Hand-over after the visit to the gait-equipment start-up.

They want a tethered powered ankle exoskeleton for both legs, worn on a treadmill. Gait laboratories will use it to push the foot toes-down and study how people adapt. Their first users are waiting, and they expect to revise the sets after that. Plan for 20 sets a year. It is a premium instrument: cost matters less than early delivery and quick repair.

**Performance**
- 120 N m peak at each ankle, toes-down only, at up to 300 degrees/s.
- Driven range from 20 degrees toes-up to 30 toes-down. A crouch to 35 degrees toes-up must meet no stop.
- Full push-off on every step in one-hour sessions, and a million steps per leg.
- Push and ankle angle measured on the leg, the angle to 0.1 degree. Heel contact is also needed.

**Wearer**
- Worn over trousers, with US men's 10 running shoes. The ankle axis lies 110 mm above the floor and the toes bend about 185 mm ahead of it, by up to 30 degrees.
- Lower leg up to 95 mm wide within the frame.
- At most 900 g per leg without the shoe.
- Nothing more than 90 mm from the leg's middle on the inner side, or 200 mm behind the ankle, square to the shin, tether aside. Otherwise the legs catch each other.

**Safety**
- Loss of power must leave the ankle free.
- Wearer and operator each need a stop button.
- A runaway must not drive the ankle past 40 degrees toes-down.

**Site**
- Indoors, with sweat and dust.
- The treadmill deck ends 1,050 mm behind the standing ankle. From 150 mm behind it there is half a metre square of floor, which may be drilled.
- The laboratory's cabinet has 230 V mains, a controller, 12 V for sensors, a 24 V safety loop and room for power electronics.

# The design

**What 120 N m does to a leg**

The torque has to enter the body at the shin and the foot. A cuff 267 mm above the ankle takes 120 / 0.267 = 450 N. The counterforce acts at the toe joint, 350 mm lower. Toe joint and heel are about 210 mm apart, so with the shin upright each sees 450 x 350 / 210 = 750 N vertically. With the cuff's 450 N, the toe joint carries about 870 N. These loads return at every step, so I size for fatigue and aim at 125 MPa on milled edges.

**Getting the pull to the ankle**

An air muscle on the calf is light, but 50 degrees of ankle needs 130 mm of stroke on a 150 mm lever. At a quarter contraction that is a 520 mm muscle, longer than the shin. I choose a servo on a stand behind the treadmill and a 3 mm rope in a 6 mm Bowden conduit. The conduit pushes down on the shank frame while the rope lifts a heel lever.

The rope's eye sits 152 mm behind the ankle. A 100 mm lever would need 1,200 N of rope. A 185 mm lever, with the conduit's lock screw 20 mm behind it, would pass the 200 mm limit. As laid out, the effective arm peaks at 153 mm and falls to 137 mm at full toes-down, so the rope carries 784 to 876 N.

A frame on one side only would be twisted by 876 N x 67.5 mm = 59 N m. Both sides therefore get a strut, hinge, foot plate and lever. A wishbone joins the struts and a crossbar joins the levers.

**Plates: aluminium or carbon**

Carbon laminate, for the wishbone too, would save about 300 g a leg, by estimate. But these plates hold pressed dowels and tapped threads in 4 mm, and laminate would need bonded metal inserts for both. I use 7075-T6, milled so that no beam-cut edge starts a crack. It also suits early trials and revisions, and it costs us the mass target.

- **Struts, 26 x 4 mm.** The hinge holds each against the cuff's 225 N, and against 58 N more at full toes-down, where the rope leans 8 degrees. At the lower wishbone screw, 283 N x 148 mm on 447 mm³ gives 94 MPa, and about 99 with the axial load.
- **Heel levers, 10 mm thick and 20 wide where the hub ends.** With the rope square to them, 395 N x 102 mm / 333 mm³ = 121 MPa. The full torque at 20 degrees toes-up, where the rope leans forward, would give about 134. They taper both ways from there.
- **Wishbone.** Its arms are deep at the struts and 26 mm high at the waist, where 438 N x 86 mm / 620 mm³ = 61 MPa. The arch behind the calf also twists, so it is 8 mm thick where the web is 4. Bent sheet has one thickness, so the piece is milled from solid.
- **Crossbar.** At full toes-down the rope leans 34 degrees on it and bends it both ways, to about 100 MPa nominal. It is solid, with a 4 mm belly under the eye.

**A hinge that runs true**

Each fork holds two flanged 8 x 16 x 5 bearings in one straight bore. A ground pin is pressed into the foot hub, and its end screw clamps both inner rings on the hub's 7.2 mm boss. The flanges stand 0.1 mm clear of the fork, so the outer rings settle without side load before retaining compound holds them.

Two hardened 4 mm dowels, 26 mm apart, carry each foot plate's moment into the hub, at about 45 N m / 26 mm = 1.7 kN each if the screws give no help. Two tight round dowels only enter if both hole distances agree, so hub and plate are reamed together and stay a pair. The wishbone and its switch stem are treated alike.

**Holding shin and shoe**

A thin sling inside the strap takes the shin's push. It leaves each strut at 15 degrees, so it draws the strut inward with only 225 x tan 15° = 60 N. A 3 mm toe plate is bonded into a slit in the sole and carries a pin on each side, on which the foot plate's bush turns. A captive rope under the heel lifts it. Latex bands raise the toes and keep the drive rope taut.

**Drive**

At 300 degrees/s the rope runs at 0.78 m/s. On a 70 mm drum behind a 5:1 gearhead the servo turns at about 1,060 of its 3,000 rpm. The conduit bends through 165 degrees at worst. At a friction of 0.1 it passes 75 %, so 876 N at the leg needs 1,170 N at the drum, or 41 N m there. That is 8.5 N m at the motor, which has 15 peak, and the gearhead is rated for 110. The motor's continuous 5.1 N m gives 78 N m at the ankle. A push-off lasting a quarter of the stride averages about 42 N m rms.

The drives sit one above the other. Side by side, two 215 mm plates plus the floor bars' 84 mm of projection would take 514 mm. Slotted posts stand on anchored floor bars.

**When something goes wrong**

There is no brake, so without power the rope goes slack. At 31 degrees toes-down the crossbar meets a limit switch, whose closed contact feeds the driver's enable input. At 34 it meets the switch stem, which leads the rope's pull straight back to the conduit. The hub's shoulder backs this up at 36. A loop between rope and crossbar parts at 2,000 N and works at 44 % of that at most.

The two stop buttons are in series: one on the stand, one in the wearer's hand on a 3.4 m lead.

**Sensors and leads**

A strain gauge bridge under the crossbar reads the push, an encoder on the outer pin reads the angle, and a switch in the sole reads heel contact. Their leads run to an amplifier box on the outer strut, tied down along strut and lever. One cable follows the conduit to the stand. On the stand's panel every circuit has its own connector size, and left and right are keyed differently.

**Making, assembly and service**

At 20 sets a year nothing repays a mould, though a laminate wishbone can't do without one. Metal pieces are milled, turned, sawn or laser-cut, and covers are printed. Bearings, servos, gearheads, encoder, shoes and connectors are bought.

Each hinge is built first, then its strut, foot plate and lever. The wishbone joins the sides, followed by sensors, stem, crossbar, prepared shoe and cuff. Ropes are threaded last, with the drum guards off. The guard's rope slot is open, so it lifts off with the rope in place. The breakaway loop is renewed each session.

**Check against the brief**

- 120 N m: not shown yet. The 9 N m motor limit gives 925 N x 0.137 m = 127 N m on the shortest arm, only 6 % over and on an assumed friction. The conduit's friction has to be measured and the limit set to suit. Proof load to be tested.
- 300 degrees/s: met by calculation.
- 20 up, 30 down: met. The joint runs free to 40 toes-up, so the crouch is met.
- One-hour sessions: met by the rms torque; temperature to be tested.
- A million steps: to be tested. The crossbar's eye is the spot to watch, with an estimated local peak of 158 MPa at full toes-down, above my 125, as is the lever's 134. Both lives have to be worked out before release, and the sections deepened if they fall short. One notch of the hub is put at 234, in compression only.
- Angle to 0.1 degree: to be tested. The resolution is 360 / 8,192 = 0.04, but the encoder counts from wherever it starts and has to be zeroed. Push and heel signals: to be tested.
- Shoe and 30 degrees of toe bend: laid out for 35, with the ankle axis 110 mm up and the toe pins 184 mm ahead of it; the slit sole is to be tested.
- Leg width 95 mm: met, with 110 mm between the ankle screws, which leaves 7.5 mm a side for trousers.
- 900 g per leg: missed, at about 1,210 g. Before release, plates and wishbone must change to laminate with inserts, and be slimmer than in metal, as 1,210 - 300 still leaves 910 g. Lay-up, thicknesses and the inserts' bond have to be worked out, and the new leg weighed and its life tested. The model doesn't have this change yet: its plates and wishbone are still aluminium.
- Inner side 90 mm: met, 80 at the band hooks.
- Behind the ankle 200 mm: met, 172 at the ferrule's lock screw.
- Floor space: met, about 0.4 m square with cables, beginning nearly 200 mm behind the deck.
- Cabinet supplies: met, with 230 V servos, 12 V for the leg's signals and a 24 V stop loop.
- Sweat and dust: to be tested; the bearings have shields but no seals, and must give way to sealed ones if grit gets in.
- Free ankle without power: to be tested, since a wearer who pulls rope out still turns gearhead and servo. The motor's drag reaches the ankle 5 x 148 / 35 = 21 times over; if that holds the foot, the drum needs a clutch that opens without power.
- Both stop buttons: met.
- Runaway: stopped at 34 degrees; the blow is to be tested.
- Cost: not costed.
- Early delivery and quick repair: to be tested. The laminate wishbone has to wait for its mould, and a reamed piece is replaced together with its partner.

One hazard stays open. A motor limit of 9 N m holds the rope to 925 N while winding in. If the wearer pulls rope out, friction adds, and the limit alone would allow about 1,790 N. The force loop has to hold the peak there. Should its gauge fail, the ankle could see 1,790 N x 0.153 m = 274 N m, and the breakaway loop would hold. The driver therefore still has to be set to switch off when the gauge's reading fails or doesn't fit the motor's torque, and nobody is strapped in until that has been tested.

design.py (build123d, millimetres) builds the pieces and their assembly, and ends with product, the parts list, where each made piece names the folder of its shop programs. Its other words: bodies: what moves as one, the first standing still; joins: how the copies of a body hold; joints: a tree, each at 0 in the pose drawn; stops: copies that meet at the end of a range; couples: gears, screws, belts and cables; followers: pushed along until they touch; springs: their two ends; cables: drawn only; order: each copy with the way it comes from, and how far; show: about six seconds of the product at work; stands: false if it is held, hung or bolted down; mounted: what a wall, door or bench holds; yearly: how many are made in a year; spec: the ratings, loads, sizes and flows of such a product; drives: what moves each axis; balances: it walks, flies, swims or balances; tolerances: datums, sizes and fits that matter, by piece. Part 1 of 3:

FILE: design.py
"""Tethered ankle exoskeleton for both legs, with its off-board drive stand.

A servo winds a rope through a Bowden conduit. The conduit pushes on the shank frame and the rope
lifts the heel levers, which turns the foot toes-down. Latex bands lift the toes again.
Leg sizes are measured from the ankle pivot: x to the rear, y across, z up.
"""

import math
from collections import defaultdict
from functools import cache

from build123d import *


# Ankle and toe travel, degrees
TOES_UP, TOES_DOWN = 20, 30
CROUCH = 40  # toes-up the joint runs free this far, so that a crouch or stumble meets no stop and puts no weight on the bearings
OVERRUN, SWITCH_LEAD = 4, 3  # past the toes-down end to the stop under the wishbone; the crossbar meets the limit switch so much before that stop
BACKUP = 2  # past that stop to the hub's rear shoulder
TOE_BEND = 35
LEVER_DROOP = 4  # the levers fall to the rear by this much when the shoe stands flat

PIVOT_HEIGHT = 110
LEFT_LEAN, RIGHT_LEAN = 12, 9
RIGHT_PIVOT, RIGHT_YAW, RIGHT_PITCH = (286, 170, 226), -8, 42

# Fasteners; frame screws are class 10.9 and get medium thread locker. Box and encoder get none: it cracks their plastic
CLEAR = {1.6: 2, 2: 2.4, 2.5: 2.9, 3: 3.4, 4: 4.3, 5: 5.3, 6: 6.6, 8: 9, 10: 11}
PITCH = {1.6: 0.35, 2: 0.4, 2.5: 0.45, 3: 0.5, 4: 0.7, 5: 0.8, 6: 1, 8: 1.25}
BUTTON_HEAD = {3: (5.7, 1.65, 2), 4: (7.6, 2.2, 2.5), 5: (9.5, 2.75, 3), 6: (10.5, 3.3, 4), 8: (14, 4.4, 5)}  # ISO 7380
CAP_HEAD = {1.6: (3, 1.6, 1.5), 2: (3.8, 2, 1.5), 2.5: (4.5, 2.5, 2), 4: (7, 4, 3), 6: (10, 6, 5), 8: (13, 8, 6)}  # ISO 4762
SUNK_HEAD, SUNK_KEY, COUNTERSINK = 17.92, 5, 18.4  # ISO 10642 M8, and its seat
NUT = {4: (7, 3.2), 8: (11, 3), 12: (15, 3), 16: (19, 4), 20: (24, 4), 22: (26, 4)}  # across flats, height
INSERT_HOLE, WASHER_M6 = 4, (6.4, 12, 1.6)
LEAD_IN = 0.3
PLUG_GRIP = 0.03  # a side, on plugs

# Ankle joint
SIDE = 67.5  # from the middle of the leg to the middle of fork, hub and lever
PIN_D, PIN_SEAT_D, HUB_BORE, FORK_BORE = 8, 8.005, 7.98, 16.02  # k5 in the bearings, pressed into the hub; the outer rings slide into the fork
BEARING_D, BEARING_W, FLANGE_D, FLANGE_W, RING_D = 16, 5, 18, 1.1, 10.6  # F688ZZ; of its 13 to 20 um of radial clearance (MC5), the pin takes 7
WEB, SLOT, FORK_T = 6, 7.5, 14.8
CHEEK, BEARING_SEAT = (FORK_T - SLOT) / 2, BEARING_W - FLANGE_W
# The end screw clamps both inner rings solid on the hub's bosses. Each flange then stands clear of the fork, so the outer rings
# find their own place with no load on the balls, and retaining compound holds them there
FLANGE_PLAY, BOSS_D = 0.1, 11.2
BOSS_SPAN = FORK_T + 2 * FLANGE_PLAY - 2 * BEARING_SEAT
SLOT_FLOOR, FORK_SHOULDER, FORK_TOP = 13, 21, 37
FORK_SCREWS = [(-6, 31), (6, 31)]
PIN_HALF = BOSS_SPAN / 2 + BEARING_W
PIN_LENGTH, COLLAR_D, COLLAR_T, PIN_THREAD = 2 * PIN_HALF - 0.2, 10.5, 1.5, 9
STUB_D, STUB_LENGTH = 6, 13  # takes the encoder's disc

# Shank frame
PLATE, FOOT_PLATE = 4, 4
STRUT_W, STRUT_TOP, STRUT_CORNER = 26, 304, 8
STRUT_SEAT = 1.5  # the strut's inner face lies so far inside the middle of the fork
STRUT_IN, STRUT_OUT = SIDE - STRUT_SEAT, SIDE - STRUT_SEAT + PLATE
ARM_BOLTS = [(0, 148), (0, 184)]
ARM_BOTTOM, ARM_ROOT_TOP, ARM_KNEE_TOP, ARM_TIP_TOP = 135, 192, 161, 155
ARM_WAIST, WAIST_R, ARM_NECK, ARM_ANGLE = (60, 74), 35, 136, 68
ARCH_T, ARCH_RADII, CROTCH_R, BLOCK_BLEND = 8, (44, 40), 30, 13  # thick enough for the twist in the arch
ARM_T, ARM_WEB, WEB_END = 5.5, 4, 50  # each arm is thin where it is deep, and swells to its waist
ROOT_T, ROOT_HALF, ROOT_BLEND = 6, 8, 20  # the roots are thick enough to be tapped
BAND_EAR, BAND_EAR_R, BAND_EAR_FOOT, BAND_HOLE = (-19, 197), 5, (180, 222), 4
BLOCK_FRONT, BLOCK_REAR, BLOCK_W = 129, 165, 19
STEM_X, STEM_W, STEM_T, STEM_FOOT_H = 145, 12, 4, 21
STEM_SCREW_Z, STEM_DOWEL, STEM_DOWEL_SPAN = 145, (3, 10), 13  # the dowels take the stop's blow; reamed through stem and wishbone together
STEM_DOWELS = [(STEM_X, STEM_SCREW_Z + k * STEM_DOWEL_SPAN / 2) for k in (-1, 1)]
CONDUIT_X, LOCK_SCREW_Z = 156, 149

# Bowden drive
ROPE_D, CONDUIT_D = 3, 6
SHANK_D, SHANK_LENGTH, FERRULE_D, FERRULE_LENGTH = 8, 22, 10, 36
FERRULE_COLLARS, FERRULE_COLLAR_D, FERRULE_COLLAR_W = (7, 33), 14, 3
SOCKET_D, SOCKET_DEPTH, ROPE_BORE = 6.2, 24, 3.5
MOUTH_R, MOUTH_ANGLE = 40, 15  # the bore opens in one arc, further than the rope ever leans
MOUTH_D, MOUTH_DEPTH = ROPE_BORE + 2 * MOUTH_R * (1 - math.cos(math.radians(MOUTH_ANGLE))), MOUTH_R * math.sin(math.radians(MOUTH_ANGLE))
LOCK_WALL = BLOCK_REAR - CONDUIT_X - SHANK_D / 2
CONDUIT_FRICTION, CONDUIT_TURN = 0.1, 165  # 2 m of coiled steel with a PTFE liner; the degrees that it turns through at toe-off
LINK_CORD, LINK_W, LINK_H, LINK_NEWTONS = 2, 14.5, 28, 2000  # the breakaway loop between rope and crossbar

# Strap
STRAP_Z, STRAP_W, STRAP_T, STRAP_SQUEEZE = 267, 50, 2, 0.3
SLING_T, SLING_TURN, SLING_LAND, SLING_LAP, SLING_SEAM = 1, 15, 10, 25, 0.05
SLING_BAR, SLING_SLOT = 6, 3.5  # the strut's slot, and the bar that it leaves behind it
STRAP_IN = STRUT_OUT + SLING_T
STRAP_CORNER, STRAP_TURN, STRAP_LAND, CALF_WRAP, TAB_WRAP = 16, 56, 3, 78, 110
SHIN_R = (STRAP_IN - STRAP_CORNER - STRAP_LAND * math.sin(math.radians(STRAP_TURN))) / math.cos(math.radians(STRAP_TURN)) + STRAP_CORNER
PAD_T, STRUT_PAD_T = 6, 3
BAR_SPAN, BAR_W, BAR_BOSS, BAR_T = 58, 4, 7, 5
BAR_RELIEF = SLING_T + STRAP_T - STRAP_SQUEEZE
BAR_SCREWS = [(0, STRAP_Z - BAR_SPAN / 2), (0, STRAP_Z + BAR_SPAN / 2)]

# Foot frame; x runs along the levers
LEVER_TOP, LEVER_FRONT, LEVER_END = -36, -15, 161
LEVER_T = 10
LEVER_W, LEVER_FRONT_W, LEVER_TIP_W, LEVER_WIDEST = 20, 10, 13, (44, 62)  # tapered for even stress
LEVER_KEY, LEVER_KEY_PLAY = 2, 0.05  # depth of the crossbar's seat
LEVER_SCREWS, HEEL_EYE, HEEL_EYE_DROP = (-5, 13), 26, 7
CLAMP_W, CLAMP_END, CLAMP_NOSE_T, CLAMP_T, CLAMP_STEP = 10, 5, 4, 7, 0.5  # deep over the rear screw, where the heel rope bends it
EYE_D, EYE_R, EYE_MOUTH = 4.5, 5.5, 1  # the heel rope's eyes, with chamfered mouths
LINK_EYE_R, LINK_MOUTH_R, LINK_CROWN_R = 7, 3, 1.5  # the crossbar's eye is rounded wherever the loop rocks on it
HUB_REAR, HUB_CHIN, HUB_CROWN, HUB_HEEL_R = 54, -44, 11.5, 4
HUB_NOTCH, HUB_NOTCH_R = (-18.5, -2), 3.2  # clears the fork's corner in a crouch
SEAT_FRONT, SEAT_W, SEAT_T, HUB_THREAD = -16, 10, 5.5, 9.2
HUB_POCKET, POCKET_DEPTH = [(-18, -11), (7, -9), (14, 2), (39, -23), (-18, -23)], 2.2
BOLT_X, BOLT_EDGE = -26, 6.5
PLATE_BOLTS = [(BOLT_X, -2), (BOLT_X, -22)]
PLATE_DOWELS, PLATE_DOWEL = [(BOLT_X, -12), (BOLT_X, -38)], (4.01, 10)  # 4 m6 and hardened, they carry the foot plate's moment
DOWEL_SEAT = 3.99  # reamed through plate and hub together, and tight in both
HUB_FRONT, PLATE_REAR, PLATE_TOP = BOLT_X - BOLT_EDGE, BOLT_X + BOLT_EDGE, PLATE_BOLTS[0][1] + BOLT_EDGE
BAND_EYELET = (-57, -2)
PLATE_BACK = [((-71, -17), 25), ((-62, PLATE_TOP), 6), ((PLATE_REAR, PLATE_TOP), BOLT_EDGE), ((PLATE_REAR, HUB_CHIN), 5), ((HUB_FRONT, HUB_CHIN), 4),
              ((-39, -37), 8)]  # corners and their radii
NOSE_R = 9
CROSSBAR_X, CROSSBAR_W, CROSSBAR_H, CROSSBAR_END_H = 152, 10, 17, 7
CROSSBAR_CROWN, CROSSBAR_FOOT, CROSSBAR_HALF = 19, 58, 74
BELLY, BELLY_FLAT, BELLY_END = 4, 5, 18  # deeper under the eye, whose hole is a notch in the bar's most loaded edge
CROSSBAR_Z = LEVER_TOP - LEVER_KEY
ROPE_EYE_Z = CROSSBAR_Z + CROSSBAR_H
GAUGE_Y, GAUGE = 27, (8, 14, 1)

# Toe joint; heights from the floor
TOE_X, TOE_Z, TOE_TILT = -184, 26, 15  # the toe plate rises with the sole's toe spring
TOE_PIN_D, BUSH_BORE = 5.98, 6.03  # 6 f9; the bore closes by 0.02 when the bush is pressed in
BUSH_D, BUSH_PRESS, BUSH_FLANGE_D, BUSH_FLANGE_T = 8, 0.04, 11, 1.5
TOE_SHOULDER, TOE_END_PLAY = 6, 0.2
FITTING_OUT = SIDE + WEB / 2 - BUSH_FLANGE_T - TOE_END_PLAY
FITTING_T, FITTING_HALF, FITTING_FOOT, FITTING_LUG, FITTING_SCREW, FITTING_BASE = 8, 18, 5, 6, 13, -7
FITTING_Y = FITTING_OUT - FITTING_T / 2
TOE_PLATE_T, TOE_EAR_W, TOE_BEAM_FRONT, TONGUE_W, TONGUE_LENGTH = 3, 16, -12, 72, 48  # x from the toe pin
TONGUE_HOLES = [(0, 12, 18), (20, 30, 18), (0, 36, 12), (24, 4, 14)]  # across, along and diameter
TOE_PLATE_Z, TOE_PLATE_HALF = FITTING_BASE - TOE_PLATE_T, FITTING_OUT + 1
TOE_PAD, TOE_PAD_X = (26, 20, 4), 5  # level with the tread
SADDLE_X, SADDLE_PLATE, SADDLE_CORNER, SADDLE_RIB, SADDLE_LENGTH, SADDLE_BORE = 30, (70, 40, 1.5), 8, 9, 96, 5  # across the heel
HEEL_TREAD_Z, HEEL_TREAD_T = 0.5, 2
SADDLE_Z = HEEL_TREAD_Z + HEEL_TREAD_T
HEEL_SWITCH_X, HEEL_SWITCH_Z, HEEL_SWITCH_D, HEEL_SWITCH_T = 55, 23.5, 20, 3

# Left running shoe, US men's 10; y is positive on the inner side
SOLE_PLAN = [(-208, 7), (-199, -17), (-177, -36), (-145, -49), (-110, -54), (-70, -50), (-30, -45), (10, -43), (50, -43), (82, -31), (96, 0),
             (82, 31), (50, 42), (10, 39), (-30, 38), (-70, 46), (-110, 54), (-145, 52), (-177, 45), (-199, 30)]
SOLE_TREAD = [(-212, 27), (-197, 18), (-175, 9), (-145, 2), (-110, 0.1), (-70, 0.6), (-30, 3), (10, 1.2), (50, 0.1), (80, 2), (100, 9)]
SOLE_TOP = [(-212, 38), (-197, 33), (-175, 28), (-145, 25), (-110, 24), (-70, 24), (-30, 26), (10, 27), (50, 27), (80, 28), (100, 29)]
UPPER_ROWS = [(-206, 0, 14, 39), (-203, -7, 21, 43), (-196, -17, 29, 47), (-177, -33, 42, 52), (-145, -46, 49, 57), (-115, -51, 51, 68),
              (-85, -49, 46, 86), (-55, -45, 39, 108), (-25, -42, 35, 121), (10, -40, 36, 122), (45, -40, 39, 119), (68, -35, 35, 114),
              (82, -26, 26, 108), (89, -17, 17, 100), (93, -8, 8, 84)]  # x, outer side, inner side, crest
UPPER_BASE, UPPER_WALL = 20, 3
ARCH = [(1, 0), (0.98, 0.3), (0.87, 0.6), (0.6, 0.86), (0, 1)]  # half of the upper's section, as fractions of width and height
COLLAR = [(-44, 130), (-37, 106), (-20, 88), (10, 76), (40, 79), (70, 88), (100, 90)]
LACES, LACE_D = (-128, -112, -96, -80, -66, -52), 3.6
STAYS, STAY_FOOT, STAY_SPREAD, STAY_Z, STAY_D = (-98, -80, -61, -42, -23), 1.5, 5.5, (30, 52), 2  # the cords that run up each side to the laces
PATCH, PATCH_AT, PATCH_TILT, PATCH_T = (44, 20, 5), (-59, 59), 20, 1.5  # on each side, below the foot plate

# Encoder (US Digital E5 case) under its cover
ENCODER_W, ENCODER_TOP, ENCODER_H, MOUNT_T, MOUNT_TOP = 31, 36, 16.6, 3.6, 21
ENCODER_CIRCLE, ENCODER_BASE_T, ENCODER_BOSS_D, ENCODER_BOSS_H = 20.9, 2, 5, 8  # the E5's three-hole mounting circle
COVER_SCREWS = [(-10, 17), (10, 17)]
ENCODER_PLUG, ENCODER_PLUG_Z, ENCODER_SOCKET = (14, 10, 4), 7, 6
DISC_HUB_R, DISC_SCREW_Z = 6, 5.3

# Limit switch with a long stroke. It opens 8 mm before the stem's foot stops the crossbar: 10 ms at full speed, in which the servo brakes
SWITCH_X, SWITCH_BODY, SWITCH_HOLES, SWITCH_HOLE_Z = 141.5, (20, 20, 7), 13, 14
PLUNGER_X, PLUNGER_D, PLUNGER_OUT, PLUNGER_TRAVEL, PLUNGER_GUIDE = 1.3, 3, 12, 11, 3
FULL_LIFT, SWITCH_LIFT = (math.radians(TOES_DOWN + OVERRUN - LEVER_DROOP - lead) for lead in (0, SWITCH_LEAD))
PLUNGER_TIP = (ROPE_EYE_Z + PLUNGER_D / 2 + (SWITCH_X + PLUNGER_X) * math.sin(SWITCH_LIFT)) / math.cos(SWITCH_LIFT) - PLUNGER_D / 2
STEM_FOOT = (CROSSBAR_X + CROSSBAR_W / 2) * math.sin(FULL_LIFT) + ROPE_EYE_Z * math.cos(FULL_LIFT)
SWITCH_Y, SWITCH_Z = BLOCK_W / 2 + STEM_T + SWITCH_BODY[2] / 2, PLUNGER_TIP + PLUNGER_OUT
SWITCH_SCREWS = [(SWITCH_X + k * SWITCH_HOLES / 2, SWITCH_Z + SWITCH_HOLE_Z) for k in (-1, 1)]

# Amplifier box: X across, Y up the strut, Z away from it
BOX_Z, BOX_W, BOX_L, BOX_H, BOX_WALL, BOX_CORNER = 111, 45, 53, 21, 1.6, 2.5
BOX_POSTS, POST_D = [(0, -18), (0, 9)], 7.6
BOARD_W, BOARD_L, BOARD_T, BOARD_TOP = 41, 49, 1.6, 6.2
DSUB_W, DSUB_H, DSUB_DEPTH, DSUB_SHELL, DSUB_SCREWS, DSUB_LUGS = 39.2, 12.5, 9.6, 6, 33.3, 4.94  # DA-15
HOOD_L, HOOD_T, HOOD_NECK = 38, 15, 14
HEADER_Y, HEADER_FACE, HEADER = -4, 27, (9.2, 35.7, 7.3)  # 9 ways at 3.81 pitch
WAYS, WAY_PITCH = 9, 3.81
PLUG_OUT, PLUG_H, PLUG_NOSE = 10, 11, (6.6, 33.5, 5.3)
WINDOW_PLAY = 0.3

# Bands and cable ties
BAND_D, HOOK_R, HOOK_WIRE, BAND_BINDING = 7, 6.5, 1.6, (30, 8.5, 6)  # binding: from the end, across, long
TIE_W, TIE_T, TIE_RISE = 2.5, 0.8, 3
STRUT_TIE, LEVER_TIE, ARM_TIE, TETHER_TIE = 58, 62, 72, 350
HUB_TIE, HUB_TIE_HOLE = (5.5, -20.5), 4

# Drive stand; x from the drums' axes, y from the face of the motor plates
STAND_AT = (1450, 110, 0)  # behind the treadmill's deck, which ends about 1050 behind the stance ankle
PROFILE, SLOT_MOUTH, SLOT_LIP, SLOT_INSIDE, SLOT_SHOULDER, SLOT_DEPTH, CORE_D = 30, 8.2, 2.2, 16.5, 4.5, 9, 6.8  # slot 8 series
PROFILE_CAP_T, CORNER_HOLE, CORNER_PITCH = 4, 4, 23.2
RAIL_LENGTH, POST_LENGTH, POST_THREAD, POST_X = 290, 1150, 25, (-110, 75)
FLOOR_BAR_X, FLOOR_BAR_W, FOOT_H, ANCHOR_EDGE = (-167, 132), 2 * PROFILE, 8, 17  # each end takes an M10 floor anchor of the site's
FLOOR_BAR_HOLES = [(x, k * PROFILE / 2) for x in POST_X for k in (-1, 1)]
BRACE_W, BRACE_T, BRACE_LENGTH, BRACE_END, BRACE_RUN = 20, 3, 720, 10, 230  # angle 20 x 20 x 3
BRACE_GAUGE, BRACE_SPAN = (BRACE_W + BRACE_T) / 2, BRACE_LENGTH - 2 * BRACE_END
DRUM_Z, PANEL_Z = {"left": 922, "right": 1040}, 815  # at hip height, so that each tether makes a single bend
MOTOR_PLATE_H, MOTOR_PLATE_T, PANEL_H, PANEL_T, MOUNT_SCREW_Z = 104, 10, 96, 3, 38
MOUNT_SCREWS = [(x, k * MOUNT_SCREW_Z) for x in POST_X for k in (-1, 1)]
POST_Y, RAIL_FRONT = MOTOR_PLATE_T + PROFILE / 2, MOTOR_PLATE_T + PROFILE
FLOOR_BAR_Y = (RAIL_FRONT, RAIL_FRONT + RAIL_LENGTH - FLOOR_BAR_W / 2)
GEAR_RATIO, GEAR_D, GEAR_L, ADAPTER_L, PILOT_D, PILOT_L, GEAR_CIRCLE = 5, 80, 60, 46, 60, 3, 70  # 80 mm planetary gearhead face
SHAFT_D, SHAFT_L, SHAFT_SHOULDER, KEY_W, KEY_TOP, KEYWAY_TOP = 20, 36, 4, 6, 12.5, 12.8  # key DIN 6885 6 x 6
MOTOR_W, MOTOR_L, MOTOR_FLANGE, MOTOR_PILOT, MOTOR_CIRCLE, MOTOR_SHAFT = 100, 170, 12, 95, 115, (19, 40)  # 100 mm servo face
MOTOR_PLUGS, MOTOR_PLUG_OUT = (115, 152), 28
DRUM_PITCH_D, DRUM_D, DRUM_L, DRUM_RIM, DRUM_HUB_D, DRUM_FLANGE = 70, 76, 37, 21, 32, 2.5
DRUM_HOLES, DRUM_HOLE_D, DRUM_HOLE_R, ENTRY_MOUTH = 4, 12, 23, 6
WRAP = 1020  # degrees of rope on the drum as drawn: two and a half turns are left in a crouch
CHANNEL = (DRUM_L - DRUM_RIM + DRUM_FLANGE, DRUM_L - DRUM_FLANGE)
ENTRY_Z, GROOVE_Z = CHANNEL[0] + 4, 31  # where the rope is anchored, and where it runs off
SHAFT_HOLE, CAP_D, CAP_T = 36, 28, 3
ROPE_OUT = GROOVE_Z + SHAFT_SHOULDER - MOTOR_PLATE_T
ANCHOR_X, ANCHOR_L, ANCHOR_W, ANCHOR_SCREWS, ANCHOR_THREAD, ANCHOR_LOCK = -96, 36, 20, (9, 28), 12, 10
GUARD_X, GUARD_H, GUARD_DEPTH, GUARD_WALL, GUARD_COLUMN, GUARD_SLOT = (-59, 46), 96, 42, 2, 10, 4
SHROUD_GAP, SHROUD_FOOT, SHROUD_LIP = 1, 7, 23  # round the flanges; above the gearhead's screws; where the rope's way opens into it
GUARD_SCREWS = [(x, k * (GUARD_H - GUARD_COLUMN) / 2) for x in (GUARD_X[0] + GUARD_COLUMN / 2, GUARD_X[1] - GUARD_COLUMN / 2) for k in (-1, 1)]
STOP_THREAD, SOCKET_BACK = 22, 30
# No plug fits a socket that isn't its own: each circuit has its size, and each side its key.
POWER, FEEDBACK, SIGNAL, LOOP = (23, 20, 1.5), (17, 16, 1.5), (12, 12, 1), (8, 8, 0.5)  # connector, thread in the panel and its pitch
PANEL_SOCKETS = {"left power": (-73, -24), "left feedback": (-36, -24), "right power": (1, -24), "right feedback": (38, -24),
                 "left signal": (-73, 22), "right signal": (-36, 22), "stop loop": (1, 22)}
SOCKET_KINDS = {"power": POWER, "feedback": FEEDBACK, "signal": SIGNAL, "loop": LOOP}
SOCKET_KEY = {"left": 0, "right": 120}
EARTH_STUD, LUG_T, LUG_LENGTH, LOCK_WASHER_T = (-55, 0), 0.8, 16, 0.5
STOP_PANEL_Z, STOP_PANEL_H, STOP_PANEL_EAR = 1128, 56, 48  # at the posts' heads; the ear holds the hand stop clear of the drives
STOP_PANEL_SCREWS = [(x, 0) for x in POST_X]
STOP_BUTTON, GLAND_AT, GLAND_THREAD, STOP_CABLE_D = (-35, 0), (35, 0), 12, 5
HAND_STOP_X, HAND_STOP_D, HAND_STOP_L, HOLDER_FLOOR, CLIP_W, CLIP_T = 120, 32, 90, 5, 12, 1.5

BOTTOM = (Align.CENTER, Align.CENTER, Align.MIN)
TOP = (Align.CENTER, Align.CENTER, Align.MAX)


# ---------------------------------------------------------------- helpers

def turned(point, angle):
    """A point turned anticlockwise about the origin."""
    c, s = math.cos(math.radians(angle)), math.sin(math.radians(angle))
    return (point[0] * c - point[1] * s, point[0] * s + point[1] * c)


def tangent(point, centre, radius, side):
    """Where a line from the point touches the circle."""
    gap = math.dist(point, centre)
    x, y = turned(((point[0] - centre[0]) / gap * radius, (point[1] - centre[1]) / gap * radius), side * math.degrees(math.acos(radius / gap)))
    return (centre[0] + x, centre[1] + y)


def outline(corners):
    """A closed outline through corners, each given with its radius."""
    with BuildSketch(mode=Mode.PRIVATE) as sketch:
        with BuildLine():
            Polyline([corner for corner, _ in corners], close=True)
        make_face()
        for corner, radius in corners:
            if radius:
                fillet(sketch.vertices().sort_by_distance((*corner, 0))[0], radius)
    face = sketch.sketch.face()
    return face if face.normal_at().Z > 0 else -face


def strip(start, heading, runs, thickness):
    """The section of a bent strip. A run is a length, or (inner radius, angle to the left); the thickness lies to the right."""
    here, edges = Vector(start), ([], [])
    left = lambda angle: Vector(turned((0, 1), angle))
    for run in runs:
        if isinstance(run, tuple):
            radius, angle = run
            reach = radius if angle > 0 else -radius - thickness
            centre = here + left(heading) * reach
            for edge, extra in zip(edges, (0, thickness)):
                edge.append(Edge.make_three_point_arc(*(centre - left(heading + angle * f) * (reach + extra) for f in (0, 0.5, 1))))
            heading += angle
            here = centre - left(heading) * reach
        else:
            step = Vector(turned((run, 0), heading))
            for edge, extra in zip(edges, (0, thickness)):
                edge.append(Edge.make_line(here - left(heading) * extra, here + step - left(heading) * extra))
            here += step
    ends = [Edge.make_line(edges[0][k] @ t, edges[1][k] @ t) for k, t in ((0, 0), (-1, 1))]
    face = Face(Wire(edges[0] + edges[1] + ends))
    return face if face.normal_at().Z > 0 else -face


def profile(points):
    """A half section (radius, height) to revolve about Z."""
    return Plane.XZ * outline([(point, 0) for point in points])


def rims(builder, diameter):
    """The round edges of a bore."""
    return builder.edges().filter_by(GeomType.CIRCLE).filter_by(lambda edge: edge.is_closed and abs(2 * edge.radius - diameter) < 1e-6)


def drilled_depth(d, thread):
    return thread + 3 * PITCH[d]


def blind_thread(d, thread):
    """A tapped blind hole down -Z, with the tap drill's run-out and point."""
    core, depth = (d - PITCH[d]) / 2, drilled_depth(d, thread)
    return Solid.revolve(profile([(0, 0), (d / 2, 0), (d / 2, -thread), (core, -thread), (core, -depth), (0, -depth - core * math.tan(math.radians(20)))]), 360, Axis.Z)


def bolt_circle(diameter):
    return [turned((diameter / 2, 0), 45 + 90 * k) for k in range(4)]


TOE_PIN = turned((TOE_X, TOE_Z - PIVOT_HEIGHT), LEVER_DROOP)
HUB_STOP = [turned((x, SLOT_FLOOR), LEVER_DROOP - TOES_DOWN - OVERRUN - BACKUP) for x in (5, STRUT_W / 2)]
ENCODER_SCREWS = [turned((0, -ENCODER_CIRCLE / 2), 120 * k) for k in range(3)]
TOE = Pos(TOE_X, 0, TOE_Z) * Rot(0, TOE_TILT, 0)


# ---------------------------------------------------------------- shank frame

def strut_outline():
    half, (low, high) = STRUT_W / 2, BAND_EAR_FOOT
    ear = [((-half, high), 20), (tangent((-half, high), BAND_EAR, BAND_EAR_R, 1), 0), (tangent((-half, low), BAND_EAR, BAND_EAR_R, -1), 0), ((-half, low), 10)]
    with BuildSketch(mode=Mode.PRIVATE) as sketch:
        add(outline([((-half, FORK_SHOULDER), 2), ((half, FORK_SHOULDER), 2), ((half, STRUT_TOP), STRUT_CORNER), ((-half, STRUT_TOP), STRUT_CORNER), *ear]))
        with Locations(BAND_EAR):
            Circle(BAND_EAR_R)
    return sketch.sketch


def make_strut(box):
    """Its ear takes the return band, and its slot the shin sling. The strap bar's screws end in the plate."""
    holes = [(spot, CLEAR[4]) for spot in FORK_SCREWS] + [(spot, CLEAR[5]) for spot in ARM_BOLTS] + [(spot, 3) for spot in BAR_SCREWS] + [(BAND_EAR, BAND_HOLE)]
    with BuildPart() as strut:
        with BuildSketch():
            add(strut_outline())
            for spot, d in holes + [((x, BOX_Z + y), CLEAR[3]) for x, y in BOX_POSTS if box]:
                with Locations(spot):
                    Circle(d / 2, mode=Mode.SUBTRACT)
            with Locations((STRUT_W / 2 - SLING_BAR - SLING_SLOT / 2, STRAP_Z)):
                SlotCenterToCenter(STRAP_W, SLING_SLOT, rotation=90, mode=Mode.SUBTRACT)
        extrude(amount=PLATE)
    return strut.part


def make_outer_strut():
    return make_strut(box=True)


def make_inner_strut():
    return make_strut(box=False)


def fork_outline(top=FORK_TOP):
    half = STRUT_W / 2
    with BuildSketch(mode=Mode.PRIVATE) as sketch:
        add(outline([((-half, 0), 0), ((half, 0), 0), ((half, top), 5), ((-half, top), 5)]))
        Circle(half)
    return sketch.sketch


def make_ankle_fork():
    """Holds both bearings in one bore. Its outer cheek is tapped for the encoder's base."""
    with BuildPart() as fork:
        extrude(fork_outline(), amount=FORK_T / 2, both=True)
        Cylinder(FORK_BORE / 2, FORK_T, mode=Mode.SUBTRACT)
        chamfer(rims(fork, FORK_BORE), LEAD_IN)
        with Locations((0, SLOT_FLOOR, 0)):
            Box(2 * STRUT_W, 2 * STRUT_W, SLOT, align=(Align.CENTER, Align.MAX, Align.CENTER), mode=Mode.SUBTRACT)
        with Locations((0, FORK_SHOULDER, -STRUT_SEAT)):
            Box(2 * STRUT_W, FORK_TOP, FORK_T, align=(Align.CENTER, Align.MIN, Align.MIN), mode=Mode.SUBTRACT)
        with Locations(*FORK_SCREWS):
            Hole(4 / 2)
        with Locations(*ENCODER_SCREWS):
            Cylinder(1.6 / 2, FORK_T, align=BOTTOM, mode=Mode.SUBTRACT)
    return fork.part


def wishbone_plan():
    slope, sine, inside = math.tan(math.radians(ARM_ANGLE)), math.sin(math.radians(ARM_ANGLE)), STRUT_IN - ARM_T
    knee = BLOCK_FRONT - (STRUT_IN - BLOCK_W / 2) / slope
    inner_knee = knee + ARM_T / slope - ARCH_T / sine
    half = [((BLOCK_REAR, BLOCK_W / 2), 5), ((BLOCK_FRONT, BLOCK_W / 2), BLOCK_BLEND), ((knee, STRUT_IN), ARCH_RADII[0]), ((-ROOT_HALF, STRUT_IN), 0),
            ((-ROOT_HALF, STRUT_IN - ROOT_T), 0), ((ROOT_HALF, STRUT_IN - ROOT_T), 5), ((ROOT_BLEND, STRUT_IN - ARM_WEB), 15), ((WEB_END, inside), 60),
            ((inner_knee, inside), ARCH_RADII[1])]
    return outline(half + [((inner_knee + inside / slope, 0), CROTCH_R)] + [((x, -y), radius) for (x, y), radius in reversed(half)])


def wishbone_side():
    return outline([((-STRUT_W / 2, ARM_BOTTOM), 0), ((BLOCK_REAR, ARM_BOTTOM), 0), ((BLOCK_REAR, ARM_TIP_TOP), 0), ((ARM_NECK, ARM_TIP_TOP), 0),
                    ((ARM_WAIST[1], ARM_KNEE_TOP), 0), ((ARM_WAIST[0], ARM_KNEE_TOP), WAIST_R), ((STRUT_W / 2, ARM_ROOT_TOP), 8), ((-STRUT_W / 2, ARM_ROOT_TOP), 0)])


def make_wishbone():
    """Carries the conduit behind the calf, from both struts, at under 125 MPa."""
    with BuildPart() as wishbone:
        extrude(wishbone_plan(), amount=ARM_ROOT_TOP)
        with BuildSketch(Plane.XZ):
            add(wishbone_side())
            with Locations(*ARM_BOLTS):
                Circle(5 / 2, mode=Mode.SUBTRACT)
            with Locations((STEM_X, STEM_SCREW_Z)):
                Circle(4 / 2, mode=Mode.SUBTRACT)
            with Locations(*STEM_DOWELS):
                Circle(STEM_DOWEL[0] / 2, mode=Mode.SUBTRACT)
        extrude(amount=SIDE, both=True, mode=Mode.INTERSECT)
        with Locations((CONDUIT_X, 0, ARM_TIP_TOP)):
            CounterSinkHole(SHANK_D / 2, SHANK_D / 2 + LEAD_IN, counter_sink_angle=90)
        with Locations(Plane((BLOCK_REAR, 0, LOCK_SCREW_Z), z_dir=(1, 0, 0))):
            Hole(4 / 2, BLOCK_REAR - CONDUIT_X)
    return wishbone.part


def ferrule_outside():
    shank, body, collar = SHANK_D / 2 - 0.02, FERRULE_D / 2, FERRULE_COLLAR_D / 2
    points = [(shank - LEAD_IN, -SHANK_LENGTH), (shank, LEAD_IN - SHANK_LENGTH), (shank, 0), (body, 0)]
    for z in FERRULE_COLLARS:
        points += [(body, z), (collar, z), (collar, z + FERRULE_COLLAR_W), (body, z + FERRULE_COLLAR_W)]
    return points[:-1]


def make_ferrule():
    """The conduit's end is potted in its socket; the rope leaves by a bell mouth, and runs over no edge."""
    floor, lip, throat = FERRULE_LENGTH - SOCKET_DEPTH, (MOUTH_D / 2, -SHANK_LENGTH), (ROPE_BORE / 2, MOUTH_DEPTH - SHANK_LENGTH)
    bore = [(SOCKET_D / 2 + LEAD_IN, FERRULE_LENGTH), (SOCKET_D / 2, FERRULE_LENGTH - LEAD_IN), (SOCKET_D / 2, floor), (ROPE_BORE / 2, floor)]
    with BuildPart() as ferrule:
        with BuildSketch(Plane.XZ):
            with BuildLine():
                Polyline(lip, *ferrule_outside(), *bore, throat)
                TangentArc(throat, lip, tangent=(0, -1))
            make_face()
        revolve(axis=Axis.Z)
    return ferrule.part


def make_switch_stem():
    """Carries the limit switch. Its foot is the toes-down stop, and leads the rope's pull straight back to the conduit."""
    front, rear, toe, heel = STEM_X - STEM_W / 2, STEM_X + STEM_W / 2, SWITCH_X - SWITCH_BODY[0] / 2, STEM_FOOT + STEM_FOOT_H
    with BuildPart() as stem:
        with BuildSketch():
            add(outline([((toe, STEM_FOOT), 2), ((rear, STEM_FOOT), 2), ((rear, ARM_TIP_TOP), 2), ((front, ARM_TIP_TOP), 2), ((front, heel + 3), 2), ((toe, heel), 2)]))
        extrude(amount=STEM_T)
        with Locations((STEM_X, STEM_SCREW_Z)):
            Hole(CLEAR[4] / 2)
        with Locations(*STEM_DOWELS):
            Hole(STEM_DOWEL[0] / 2)
        with Locations(*SWITCH_SCREWS):
            Hole(2 / 2)
    return stem.part


# ---------------------------------------------------------------- strap

STRAP_RUNS = [STRUT_W, (STRAP_CORNER, STRAP_TURN), STRAP_LAND, (SHIN_R, 180 - 2 * STRAP_TURN), STRAP_LAND, (STRAP_CORNER, STRAP_TURN), STRUT_W]
STRAP_RUNS = [STRAP_LAND, (STRAP_IN, CALF_WRAP), *STRAP_RUNS, (STRAP_IN, CALF_WRAP), STRAP_LAND]
SLING_COS, SLING_SIN = turned((1, 0), SLING_TURN)
SLING_R = (STRUT_IN - SLING_LAND * SLING_SIN) / SLING_COS
SLING_CENTRE = STRUT_W / 2 - SLING_LAND * SLING_COS + SLING_R * SLING_SIN
TAB_R, PAD_R, PAD_WRAP = STRAP_IN + STRAP_T, SLING_R - SLING_T - PAD_T, 180 - 2 * SLING_TURN


def sling_runs():
    """From the tip of one lap, through the slot, round the strut's rear bar, round the shin, and back likewise."""
    eye, back = PLATE / (1 + SLING_COS), SLING_BAR + SLING_T + 2 * SLING_T * (1 - SLING_SIN)
    drop = PLATE - SLING_T - 2 * SLING_T * SLING_COS + (back * SLING_SIN - SLING_SEAM) / SLING_COS
    loop = [SLING_LAND, (eye, 180 - SLING_TURN), SLING_BAR - eye * SLING_SIN, (SLING_T, 90), drop, (SLING_T, SLING_TURN - 90),
            SLING_LAND - (back - SLING_SEAM * SLING_SIN) / SLING_COS, (SLING_R + SLING_SEAM, SLING_LAP)]
    return [*reversed(loop), (SLING_R - SLING_T, -PAD_WRAP), *loop]


def make_strap():
    """Webbing round the shin and both struts, open behind the calf."""
    x, y = turned((STRAP_IN, -STRAP_LAND), 90 - CALF_WRAP)
    with BuildPart() as strap:
        extrude(strip((x + STRUT_W / 2, y), 180 - CALF_WRAP, STRAP_RUNS, STRAP_T), amount=STRAP_W / 2, both=True)
    return strap.part


def make_shin_sling():
    """Thin webbing inside the strap that takes the shin's push. It is sewn round each strut's rear bar and leaves it nearly straight ahead,
    so that it draws the strut inward with only a quarter of its pull"""
    x, y = turned((SLING_R + SLING_SEAM, 0), -90 - SLING_TURN - SLING_LAP)
    with BuildPart() as sling:
        extrude(strip((SLING_CENTRE + x, y), -SLING_TURN - SLING_LAP, sling_runs(), SLING_T), amount=STRAP_W / 2, both=True)
    return sling.part


def make_band_of(radius, wrap, thickness):
    with BuildPart() as band:
        extrude(strip(turned((radius, 0), -wrap / 2), 90 - wrap / 2, [(radius, wrap)], thickness), amount=STRAP_W / 2, both=True)
    return band.part


def make_strap_tab():
    """Hook tape that closes the strap: sewn to one end, pressed onto the other."""
    return make_band_of(TAB_R, TAB_WRAP, STRAP_T)


def make_shin_pad():
    return make_band_of(PAD_R, PAD_WRAP, PAD_T)


def make_strut_pad():
    """Covers the wishbone's root and the ends of its screws"""
    with BuildPart() as pad:
        with BuildSketch():
            RectangleRounded(2 * ROOT_HALF, ARM_ROOT_TOP - ARM_BOTTOM, 4)
        extrude(amount=STRUT_PAD_T)
    return pad.part


def bar_outline():
    neck, end = BAR_SPAN / 2 - BAR_BOSS, BAR_SPAN / 2 - BAR_BOSS / 2
    side = [(BAR_BOSS / 2, -BAR_SPAN / 2), (BAR_BOSS / 2, -end), (BAR_W / 2, -neck), (BAR_W / 2, neck), (BAR_BOSS / 2, end), (BAR_BOSS / 2, BAR_SPAN / 2)]
    with BuildSketch(mode=Mode.PRIVATE) as sketch:
        add(outline([((k * x, k * y), 4 if abs(y) < BAR_SPAN / 2 else 0) for k in (1, -1) for x, y in side]))
        with Locations((0, -BAR_SPAN / 2), (0, BAR_SPAN / 2)):
            Circle(BAR_BOSS / 2)
    return sketch.sketch


def make_strap_bar():
    """Bridges the strap and keeps it at its height on the strut."""
    with BuildPart() as bar:
        extrude(bar_outline(), amount=BAR_T)
        Box(2 * BAR_BOSS, STRAP_W + 1, BAR_RELIEF, align=BOTTOM, mode=Mode.SUBTRACT)
        with GridLocations(0, BAR_SPAN, 1, 2):
            Hole(CLEAR[3] / 2)
    return bar.part


# ---------------------------------------------------------------- foot frame

HUB_BROW = [turned((0, 8), LEVER_DROOP + CROUCH + BACKUP), turned((12, 0), LEVER_DROOP + CROUCH + BACKUP)]
HUB_CORNERS = [((HUB_FRONT, PLATE_TOP - 0.5), 5), ((HUB_FRONT, HUB_CHIN), 5), ((PLATE_REAR, HUB_CHIN), 4), ((PLATE_REAR, LEVER_TOP), HUB_NOTCH_R),
               ((HUB_REAR, LEVER_TOP), HUB_HEEL_R), ((HUB_REAR, LEVER_TOP + SEAT_T + 3), 2), *((corner, 0) for corner in reversed(HUB_STOP)),
               ((0, HUB_CROWN + 0.5), 10), (tuple(n + b for n, b in zip(HUB_NOTCH, HUB_BROW[1])), 8), (HUB_NOTCH, HUB_NOTCH_R),
               (tuple(n + b for n, b in zip(HUB_NOTCH, HUB_BROW[0])), 3)]


def hub_pocket(corners):
    return outline([(corner, 2.6) for corner in corners])


def make_foot_hub():
    """Joins foot plate, heel lever and pivot pin. Its rear shoulder backs up the stem."""
    with BuildPart() as hub:
        extrude(outline(HUB_CORNERS), amount=SEAT_W / 2, both=True)
        for way, align in ((1, Align.MIN), (-1, Align.MAX)):
            with Locations((0, LEVER_TOP + SEAT_T, way * WEB / 2)):
                Box(3 * HUB_REAR, 2 * HUB_REAR, SEAT_W, align=(Align.CENTER, Align.MIN, align), mode=Mode.SUBTRACT)
            with Locations((SEAT_FRONT, LEVER_TOP, way * WEB / 2)):
                Box(HUB_REAR, HUB_REAR, SEAT_W, align=(Align.MAX, Align.CENTER, align), mode=Mode.SUBTRACT)
            extrude(Pos(0, 0, way * WEB / 2) * hub_pocket(HUB_POCKET), amount=-way * POCKET_DEPTH, mode=Mode.SUBTRACT)
        Cylinder(BOSS_D / 2, BOSS_SPAN)
        Cylinder(HUB_BORE / 2, SEAT_W, mode=Mode.SUBTRACT)
        chamfer(rims(hub, HUB_BORE) + rims(hub, BOSS_D).sort_by(Axis.Z)[::3], LEAD_IN)
        for spots, d in ((PLATE_BOLTS, 5), (PLATE_DOWELS, DOWEL_SEAT), ([HUB_TIE], HUB_TIE_HOLE)):
            with Locations(*spots):
                Hole(d / 2)
        with Locations(*(Plane((x, LEVER_TOP, 0), z_dir=(0, -1, 0)) for x in LEVER_SCREWS)):
            add(blind_thread(4, HUB_THREAD), mode=Mode.SUBTRACT)
    return hub.part


def pin_outside(stub):
    """From the tapped end to the collar; the origin lies under the collar."""
    shank, collar = PIN_SEAT_D / 2, COLLAR_D / 2
    points = [(shank - LEAD_IN, -PIN_LENGTH), (shank, 2 * LEAD_IN - PIN_LENGTH), (shank, 0), (collar, 0), (collar, COLLAR_T - LEAD_IN), (collar - LEAD_IN, COLLAR_T)]
    end = COLLAR_T + STUB_LENGTH
    return points + ([(STUB_D / 2, COLLAR_T), (STUB_D / 2, end - LEAD_IN), (STUB_D / 2 - LEAD_IN, end)] if stub else [])


def make_pin(stub):
    points = pin_outside(stub)
    with BuildPart() as pin:
        revolve(profile([(0, -PIN_LENGTH), *points, (0, points[-1][1])]), Axis.Z)
        with Locations(Plane((0, 0, -PIN_LENGTH), z_dir=(0, 0, -1))):
            add(blind_thread(5, PIN_THREAD), mode=Mode.SUBTRACT)
    return pin.part


def make_pivot_pin():
    return make_pin(stub=False)


def make_encoder_pin():
    return make_pin(stub=True)


def make_foot_plate():
    nose = [(tangent(PLATE_BACK[-1][0], TOE_PIN, NOSE_R, -1), 0), (tangent(PLATE_BACK[0][0], TOE_PIN, NOSE_R, 1), 0)]
    with BuildPart() as plate:
        with BuildSketch():
            add(outline(PLATE_BACK + nose))
            with Locations(TOE_PIN):
                Circle(NOSE_R)
                Circle(BUSH_D / 2, mode=Mode.SUBTRACT)
            with Locations(*PLATE_BOLTS):
                Circle(CLEAR[5] / 2, mode=Mode.SUBTRACT)
            with Locations(*PLATE_DOWELS):
                Circle(DOWEL_SEAT / 2, mode=Mode.SUBTRACT)
            with Locations(BAND_EYELET):
                Circle(BAND_HOLE / 2, mode=Mode.SUBTRACT)
        extrude(amount=FOOT_PLATE)
    return plate.part


LEVER_HOLES = [(x, 0) for x in (*LEVER_SCREWS, CROSSBAR_X)]


def lever_outline():
    half = [((LEVER_END, LEVER_TIP_W / 2), 2), ((LEVER_WIDEST[1], LEVER_W / 2), 60), ((LEVER_WIDEST[0], LEVER_W / 2), 60), ((LEVER_FRONT, LEVER_FRONT_W / 2), 3)]
    return outline(half + [((x, -y), radius) for (x, y), radius in reversed(half)])


def make_heel_lever():
    """The seat across its tip keeps the crossbar from swivelling."""
    half = (CROSSBAR_W + LEVER_KEY_PLAY) / 2
    seat = [(half, -LEVER_KEY), (half, -LEAD_IN), (half + LEAD_IN, 0)]
    with BuildPart() as lever:
        extrude(lever_outline(), amount=LEVER_T)
        with BuildSketch(Plane.XZ), Locations((CROSSBAR_X, LEVER_T)):
            add(outline([(corner, 0) for corner in seat + [(-x, z) for x, z in reversed(seat)]]))
        extrude(amount=LEVER_W, both=True, mode=Mode.SUBTRACT)
        with Locations(*LEVER_HOLES):
            Hole(CLEAR[4] / 2)
    return lever.part


def clamp_outline():
    """In side view, hanging from the lever's underside."""
    front, rear = LEVER_SCREWS[0] - CLAMP_END, HEEL_EYE + EYE_R
    with BuildSketch(mode=Mode.PRIVATE) as sketch:
        add(outline([((front, 0), 0), ((front, -CLAMP_NOSE_T), 1), ((CLAMP_STEP, -CLAMP_NOSE_T), 3.2), ((CLAMP_STEP + CLAMP_T - CLAMP_NOSE_T, -CLAMP_T), 1),
                     ((rear, -CLAMP_T), 0), ((rear, 0), 0)]))
        with Locations((HEEL_EYE, -HEEL_EYE_DROP)):
            Circle(EYE_R)
        fillet(sketch.vertices().sort_by_distance((HEEL_EYE - EYE_R, -CLAMP_T, 0))[0], 3.2)
    return sketch.sketch


def make_lever_clamp():
    """Clamps the lever to the hub, and has the eye for the heel rope."""
    with BuildPart() as clamp:
        extrude(clamp_outline(), amount=CLAMP_W / 2, both=True)
        with Locations((HEEL_EYE, -HEEL_EYE_DROP)):
            Hole(EYE_D / 2)
        chamfer(rims(clamp, EYE_D), EYE_MOUTH)
        with Locations(*(Plane((x, 0, 0), z_dir=(0, 1, 0)) for x in LEVER_SCREWS)):
            Hole(CLEAR[4] / 2)
    return clamp.part


def crossbar_outline():
    half = [((BELLY_FLAT, -BELLY), 10), ((BELLY_END, 0), 10), ((CROSSBAR_HALF, 0), 0), ((CROSSBAR_HALF, CROSSBAR_END_H), 2), ((CROSSBAR_FOOT, CROSSBAR_END_H), 10),
            ((CROSSBAR_CROWN, CROSSBAR_H), 6)]
    with BuildSketch(mode=Mode.PRIVATE) as sketch:
        add(outline(half + [((-x, y), radius) for (x, y), radius in reversed(half)]))
        with Locations((0, CROSSBAR_H)):
            Circle(LINK_EYE_R)
        fillet(sketch.vertices().sort_by_distance((0, CROSSBAR_H, 0))[:2], 3.2)
    return sketch.sketch


def make_crossbar():
    """Takes the rope in its eye and shares the pull between both levers. It is solid, since the rope leans on it and bends it fore and aft as well."""
    with BuildPart() as bar:
        extrude(crossbar_outline(), amount=CROSSBAR_W / 2, both=True)
        with Locations((0, CROSSBAR_H)):
            Hole(EYE_D / 2)
        fillet(rims(bar, EYE_D), LINK_MOUTH_R)
        with BuildSketch(Plane.YZ):
            RectangleRounded(2 * (CROSSBAR_H + LINK_EYE_R), CROSSBAR_W, LINK_CROWN_R)
        extrude(amount=CROSSBAR_HALF, both=True, mode=Mode.INTERSECT)
        with Locations(*(Plane((x, 0, 0), z_dir=(0, -1, 0)) for x in (-SIDE, SIDE))):
            Hole(CLEAR[4] / 2)
    return bar.part

# ---------------------------------------------------------------- toe joint

def make_toe_bush():
    outside, bore = (BUSH_D + BUSH_PRESS) / 2, BUSH_BORE / 2
    with BuildPart() as bush:
        revolve(profile([(bore, -BUSH_FLANGE_T), (BUSH_FLANGE_D / 2, -BUSH_FLANGE_T), (BUSH_FLANGE_D / 2, 0), (outside, 0), (outside, FOOT_PLATE - LEAD_IN),
                         (outside - LEAD_IN / 2, FOOT_PLATE), (bore, FOOT_PLATE)]), Axis.Z)
    return bush.part


def fitting_outline():
    top = FITTING_BASE + FITTING_FOOT
    half = [((FITTING_HALF, FITTING_BASE), 0), ((FITTING_HALF, top), 1), ((FITTING_LUG, top), 3.1), ((FITTING_LUG, FITTING_LUG), FITTING_LUG - 1.5)]
    return outline(half + [((-x, y), radius) for (x, y), radius in reversed(half)])


def make_toe_fitting():
    with BuildPart() as fitting:
        extrude(fitting_outline(), amount=FITTING_T / 2, both=True)
        Hole(5 / 2)
        with Locations(*(Plane((x, FITTING_BASE, 0), z_dir=(0, -1, 0)) for x in (-FITTING_SCREW, FITTING_SCREW))):
            Hole(CLEAR[4] / 2)
    return fitting.part


FITTING_SCREWS = [(k * FITTING_SCREW, side * FITTING_Y) for side in (-1, 1) for k in (-1, 1)]


def toe_plate_outline():
    root = TOE_PLATE_HALF - TOE_EAR_W
    half = [((TOE_BEAM_FRONT, root - 6), 10), ((-FITTING_HALF, root), 5), ((-FITTING_HALF, TOE_PLATE_HALF), 3), ((FITTING_HALF, TOE_PLATE_HALF), 3),
            ((FITTING_HALF, TONGUE_W / 2), 12), ((TONGUE_LENGTH, TONGUE_W / 2), 14)]
    return outline(half + [((x, -y), radius) for (x, y), radius in reversed(half)])


def make_toe_plate():
    """Lies in a slit of the sole, with its ears reaching out at the sides, and is bonded on both faces, 30 cm2 each. The tread under it carries the wearer, and its ears stand on the pads"""
    with BuildPart() as plate:
        with BuildSketch():
            add(toe_plate_outline())
            with Locations(*FITTING_SCREWS):
                Circle(4 / 2, mode=Mode.SUBTRACT)
            for y, x, d in TONGUE_HOLES:
                with Locations(*{(x, y), (x, -y)}):
                    Circle(d / 2, mode=Mode.SUBTRACT)
        extrude(amount=TOE_PLATE_T)
    return plate.part


def make_toe_pad():
    with BuildPart() as pad:
        with BuildSketch():
            RectangleRounded(*TOE_PAD[:2], 5)
        extrude(amount=TOE_PAD[2])
    return pad.part


# ---------------------------------------------------------------- heel

def saddle_outline():
    rib, (length, width, _) = SADDLE_RIB / 2, SADDLE_PLATE
    half = [((SADDLE_LENGTH / 2, rib), 0), ((length / 2, rib), 3.2), ((length / 2, width / 2), SADDLE_CORNER)]
    half += [((-x, y), radius) for (x, y), radius in reversed(half)]
    return outline(half + [((x, -y), radius) for (x, y), radius in reversed(half)])


def make_heel_saddle():
    """The heel rope runs captive through its rib, and its plate spreads the pull over the foam, at under 0.3 MPa."""
    with BuildPart() as saddle:
        extrude(saddle_outline(), amount=SADDLE_PLATE[2])
        Box(SADDLE_LENGTH, SADDLE_RIB, SADDLE_RIB, align=BOTTOM)
        with Locations(Plane((0, 0, SADDLE_RIB / 2), z_dir=(1, 0, 0))):
            Hole(SADDLE_BORE / 2)
        chamfer(rims(saddle, SADDLE_BORE), EYE_MOUTH)
    return saddle.part


def make_heel_tread():
    with BuildPart() as tread:
        with BuildSketch():
            RectangleRounded(*SADDLE_PLATE[:2], SADDLE_CORNER)
        extrude(amount=HEEL_TREAD_T)
    return tread.part


# ---------------------------------------------------------------- amplifier box and encoder mount

def make_box_base():
    with BuildPart() as base:
        with BuildSketch():
            RectangleRounded(BOX_W, BOX_L, BOX_CORNER)
        extrude(amount=BOARD_TOP)
        with BuildSketch(Plane.XY.offset(BOX_WALL)):
            RectangleRounded(BOX_W - 2 * BOX_WALL, BOX_L - 2 * BOX_WALL, BOX_CORNER - BOX_WALL)
        extrude(amount=BOARD_TOP, mode=Mode.SUBTRACT)
        with Locations(*BOX_POSTS):
            Cylinder(POST_D / 2, BOARD_TOP - BOARD_T, align=BOTTOM)
            Hole(CLEAR[3] / 2)
    return base.part


def make_box_lid():
    """Its two posts clamp the board. The walls are notched for the three connectors."""
    height = BOX_H - BOARD_TOP
    with BuildPart() as lid:
        with BuildSketch():
            RectangleRounded(BOX_W, BOX_L, BOX_CORNER)
        extrude(amount=height)
        chamfer(lid.edges().group_by(Axis.Z)[-1], 0.8)
        with BuildSketch():
            RectangleRounded(BOX_W - 2 * BOX_WALL, BOX_L - 2 * BOX_WALL, BOX_CORNER - BOX_WALL)
        extrude(amount=height - BOX_WALL, mode=Mode.SUBTRACT)
        with Locations((0, BOX_L / 2)):
            Box(DSUB_W + 2 * WINDOW_PLAY, 4 * BOX_WALL, DSUB_H + WINDOW_PLAY, align=BOTTOM, mode=Mode.SUBTRACT)
        with Locations((0, HEADER_Y)):
            Box(2 * BOX_W, HEADER[1] + 2 * WINDOW_PLAY, HEADER[2] + WINDOW_PLAY, align=BOTTOM, mode=Mode.SUBTRACT)
        with Locations(*BOX_POSTS):
            Cylinder(POST_D / 2, height - BOX_WALL, align=BOTTOM)
            Cylinder(INSERT_HOLE / 2, 8, align=BOTTOM, mode=Mode.SUBTRACT)
    return lid.part


def make_amplifier_board():
    with BuildPart() as board:
        with BuildSketch():
            RectangleRounded(BOARD_W, BOARD_L, 1)
            with Locations(*BOX_POSTS, *((k * DSUB_SCREWS / 2, BOX_L / 2 - DSUB_LUGS) for k in (-1, 1))):
                Circle(3.2 / 2, mode=Mode.SUBTRACT)
        extrude(amount=BOARD_T)
    return board.part


def encoder_outline():
    half, top = ENCODER_W / 2, ENCODER_TOP
    with BuildSketch(mode=Mode.PRIVATE) as sketch:
        add(outline([((-half, 0), 0), ((half, 0), 0), ((half, top), 4), ((-half, top), 4)]))
        Circle(half)
    return sketch.sketch


def make_encoder_mount():
    """Centres on the bearing's flange and lifts the encoder clear of the pin's collar."""
    with BuildPart() as mount:
        with BuildSketch():
            add(fork_outline(MOUNT_TOP))
            Circle(FLANGE_D / 2 + 0.2, mode=Mode.SUBTRACT)
            with PolarLocations(0, len(ENCODER_SCREWS), start_angle=-90):
                SlotCenterPoint((ENCODER_CIRCLE / 4, 0), (0, 0), CLEAR[1.6], mode=Mode.SUBTRACT)
        extrude(amount=MOUNT_T)
    return mount.part


# ---------------------------------------------------------------- drive stand

def slot_outline(play=0):
    """One slot of the profile, with its mouth toward +Y."""
    face, mouth, inside = PROFILE / 2, SLOT_MOUTH / 2 - play, SLOT_INSIDE / 2 - play
    floor = inside - (SLOT_DEPTH - SLOT_SHOULDER)
    half = [(mouth, face - 3 * play), (mouth, face - SLOT_LIP), (inside, face - SLOT_LIP), (inside, face - SLOT_SHOULDER + play), (floor, face - SLOT_DEPTH + play)]
    return outline([(point, 0) for point in half + [(-x, y) for x, y in reversed(half)]])


def profile_section():
    with BuildSketch(mode=Mode.PRIVATE) as sketch:
        RectangleRounded(PROFILE, PROFILE, 2)
        with PolarLocations(0, 4):
            add(slot_outline(), mode=Mode.SUBTRACT)
        Circle(CORE_D / 2, mode=Mode.SUBTRACT)
        with GridLocations(CORNER_PITCH, CORNER_PITCH, 2, 2):
            Circle(CORNER_HOLE / 2, mode=Mode.SUBTRACT)
    return sketch.sketch


def make_stand_rail():
    """Lies on both floor bars behind its post. Slot nuts clamp its lips against the bars and the brace."""
    with BuildPart() as rail:
        extrude(profile_section(), amount=RAIL_LENGTH)
    return rail.part


def make_stand_post():
    """Stands with its whole end face on the front floor bar, drawn down by a screw in its core."""
    with BuildPart() as post:
        extrude(profile_section(), amount=POST_LENGTH)
        Cylinder(8 / 2, POST_THREAD, align=BOTTOM, mode=Mode.SUBTRACT)
    return post.part


def make_stand_brace():
    """Props a post on its rail against the overhang of the drives."""
    with BuildPart() as brace:
        with BuildSketch():
            Rectangle(BRACE_W, BRACE_T, align=Align.MIN)
            Rectangle(BRACE_T, BRACE_W, align=Align.MIN)
        extrude(amount=BRACE_LENGTH)
        with Locations(*(Plane((BRACE_GAUGE, 0, z), z_dir=(0, -1, 0)) for z in (BRACE_END, BRACE_END + BRACE_SPAN))):
            Hole(CLEAR[6] / 2)
    return brace.part


def floor_bar_outline():
    front, rear = FLOOR_BAR_X
    with BuildSketch(mode=Mode.PRIVATE) as sketch:
        with Locations(((front + rear) / 2, 0)):
            RectangleRounded(rear - front, FLOOR_BAR_W, 5)
        with Locations((front + ANCHOR_EDGE, 0), (rear - ANCHOR_EDGE, 0)):
            Circle(CLEAR[10] / 2, mode=Mode.SUBTRACT)
    return sketch.sketch


def make_floor_bar():
    """Posts and rails are screwed to it from beneath, with the heads sunk in solid plate. Its ends are anchored to the floor against the tethers' pull."""
    with BuildPart() as bar:
        extrude(floor_bar_outline(), amount=FOOT_H)
        with Locations(*(Plane((x, y, 0), z_dir=(0, 0, -1)) for x, y in FLOOR_BAR_HOLES)):
            CounterSinkHole(CLEAR[8] / 2, COUNTERSINK / 2, counter_sink_angle=90)
    return bar.part


def make_stop_panel():
    """Carries the operator's stop button, and the holder for the wearer's."""
    holes = [(spot, CLEAR[6]) for spot in STOP_PANEL_SCREWS] + [((HAND_STOP_X, 0), 4), (STOP_BUTTON, STOP_THREAD + 0.5), (GLAND_AT, GLAND_THREAD + 0.5)]  # 22 mm panel hole
    with BuildPart() as panel:
        with BuildSketch():
            add(stand_plate_outline(STOP_PANEL_H, STOP_PANEL_EAR))
            for spot, d in holes:
                with Locations(spot):
                    Circle(d / 2, mode=Mode.SUBTRACT)
        extrude(amount=PANEL_T)
    return panel.part


def stand_plate_outline(height, ear=0):
    with BuildSketch(mode=Mode.PRIVATE) as sketch:
        with Locations(((sum(POST_X) + ear) / 2, 0)):
            RectangleRounded(POST_X[1] - POST_X[0] + PROFILE + ear, height, 5)
    return sketch.sketch


MOTOR_PLATE_HOLES = MOUNT_SCREWS + bolt_circle(GEAR_CIRCLE) + [(ANCHOR_X + x, DRUM_PITCH_D / 2) for x in ANCHOR_SCREWS]


def make_motor_plate():
    """The gearhead's pilot enters the recess in its back."""
    with BuildPart() as plate:
        extrude(stand_plate_outline(MOTOR_PLATE_H), amount=MOTOR_PLATE_T)
        Hole(SHAFT_HOLE / 2)
        Cylinder(PILOT_D / 2, PILOT_L + 0.5, align=BOTTOM, mode=Mode.SUBTRACT)
        chamfer(rims(plate, PILOT_D).sort_by(Axis.Z)[0], LEAD_IN)
        with Locations(*MOTOR_PLATE_HOLES):
            Hole(CLEAR[6] / 2)
        with Locations(*GUARD_SCREWS):
            Hole(4 / 2)
    return plate.part
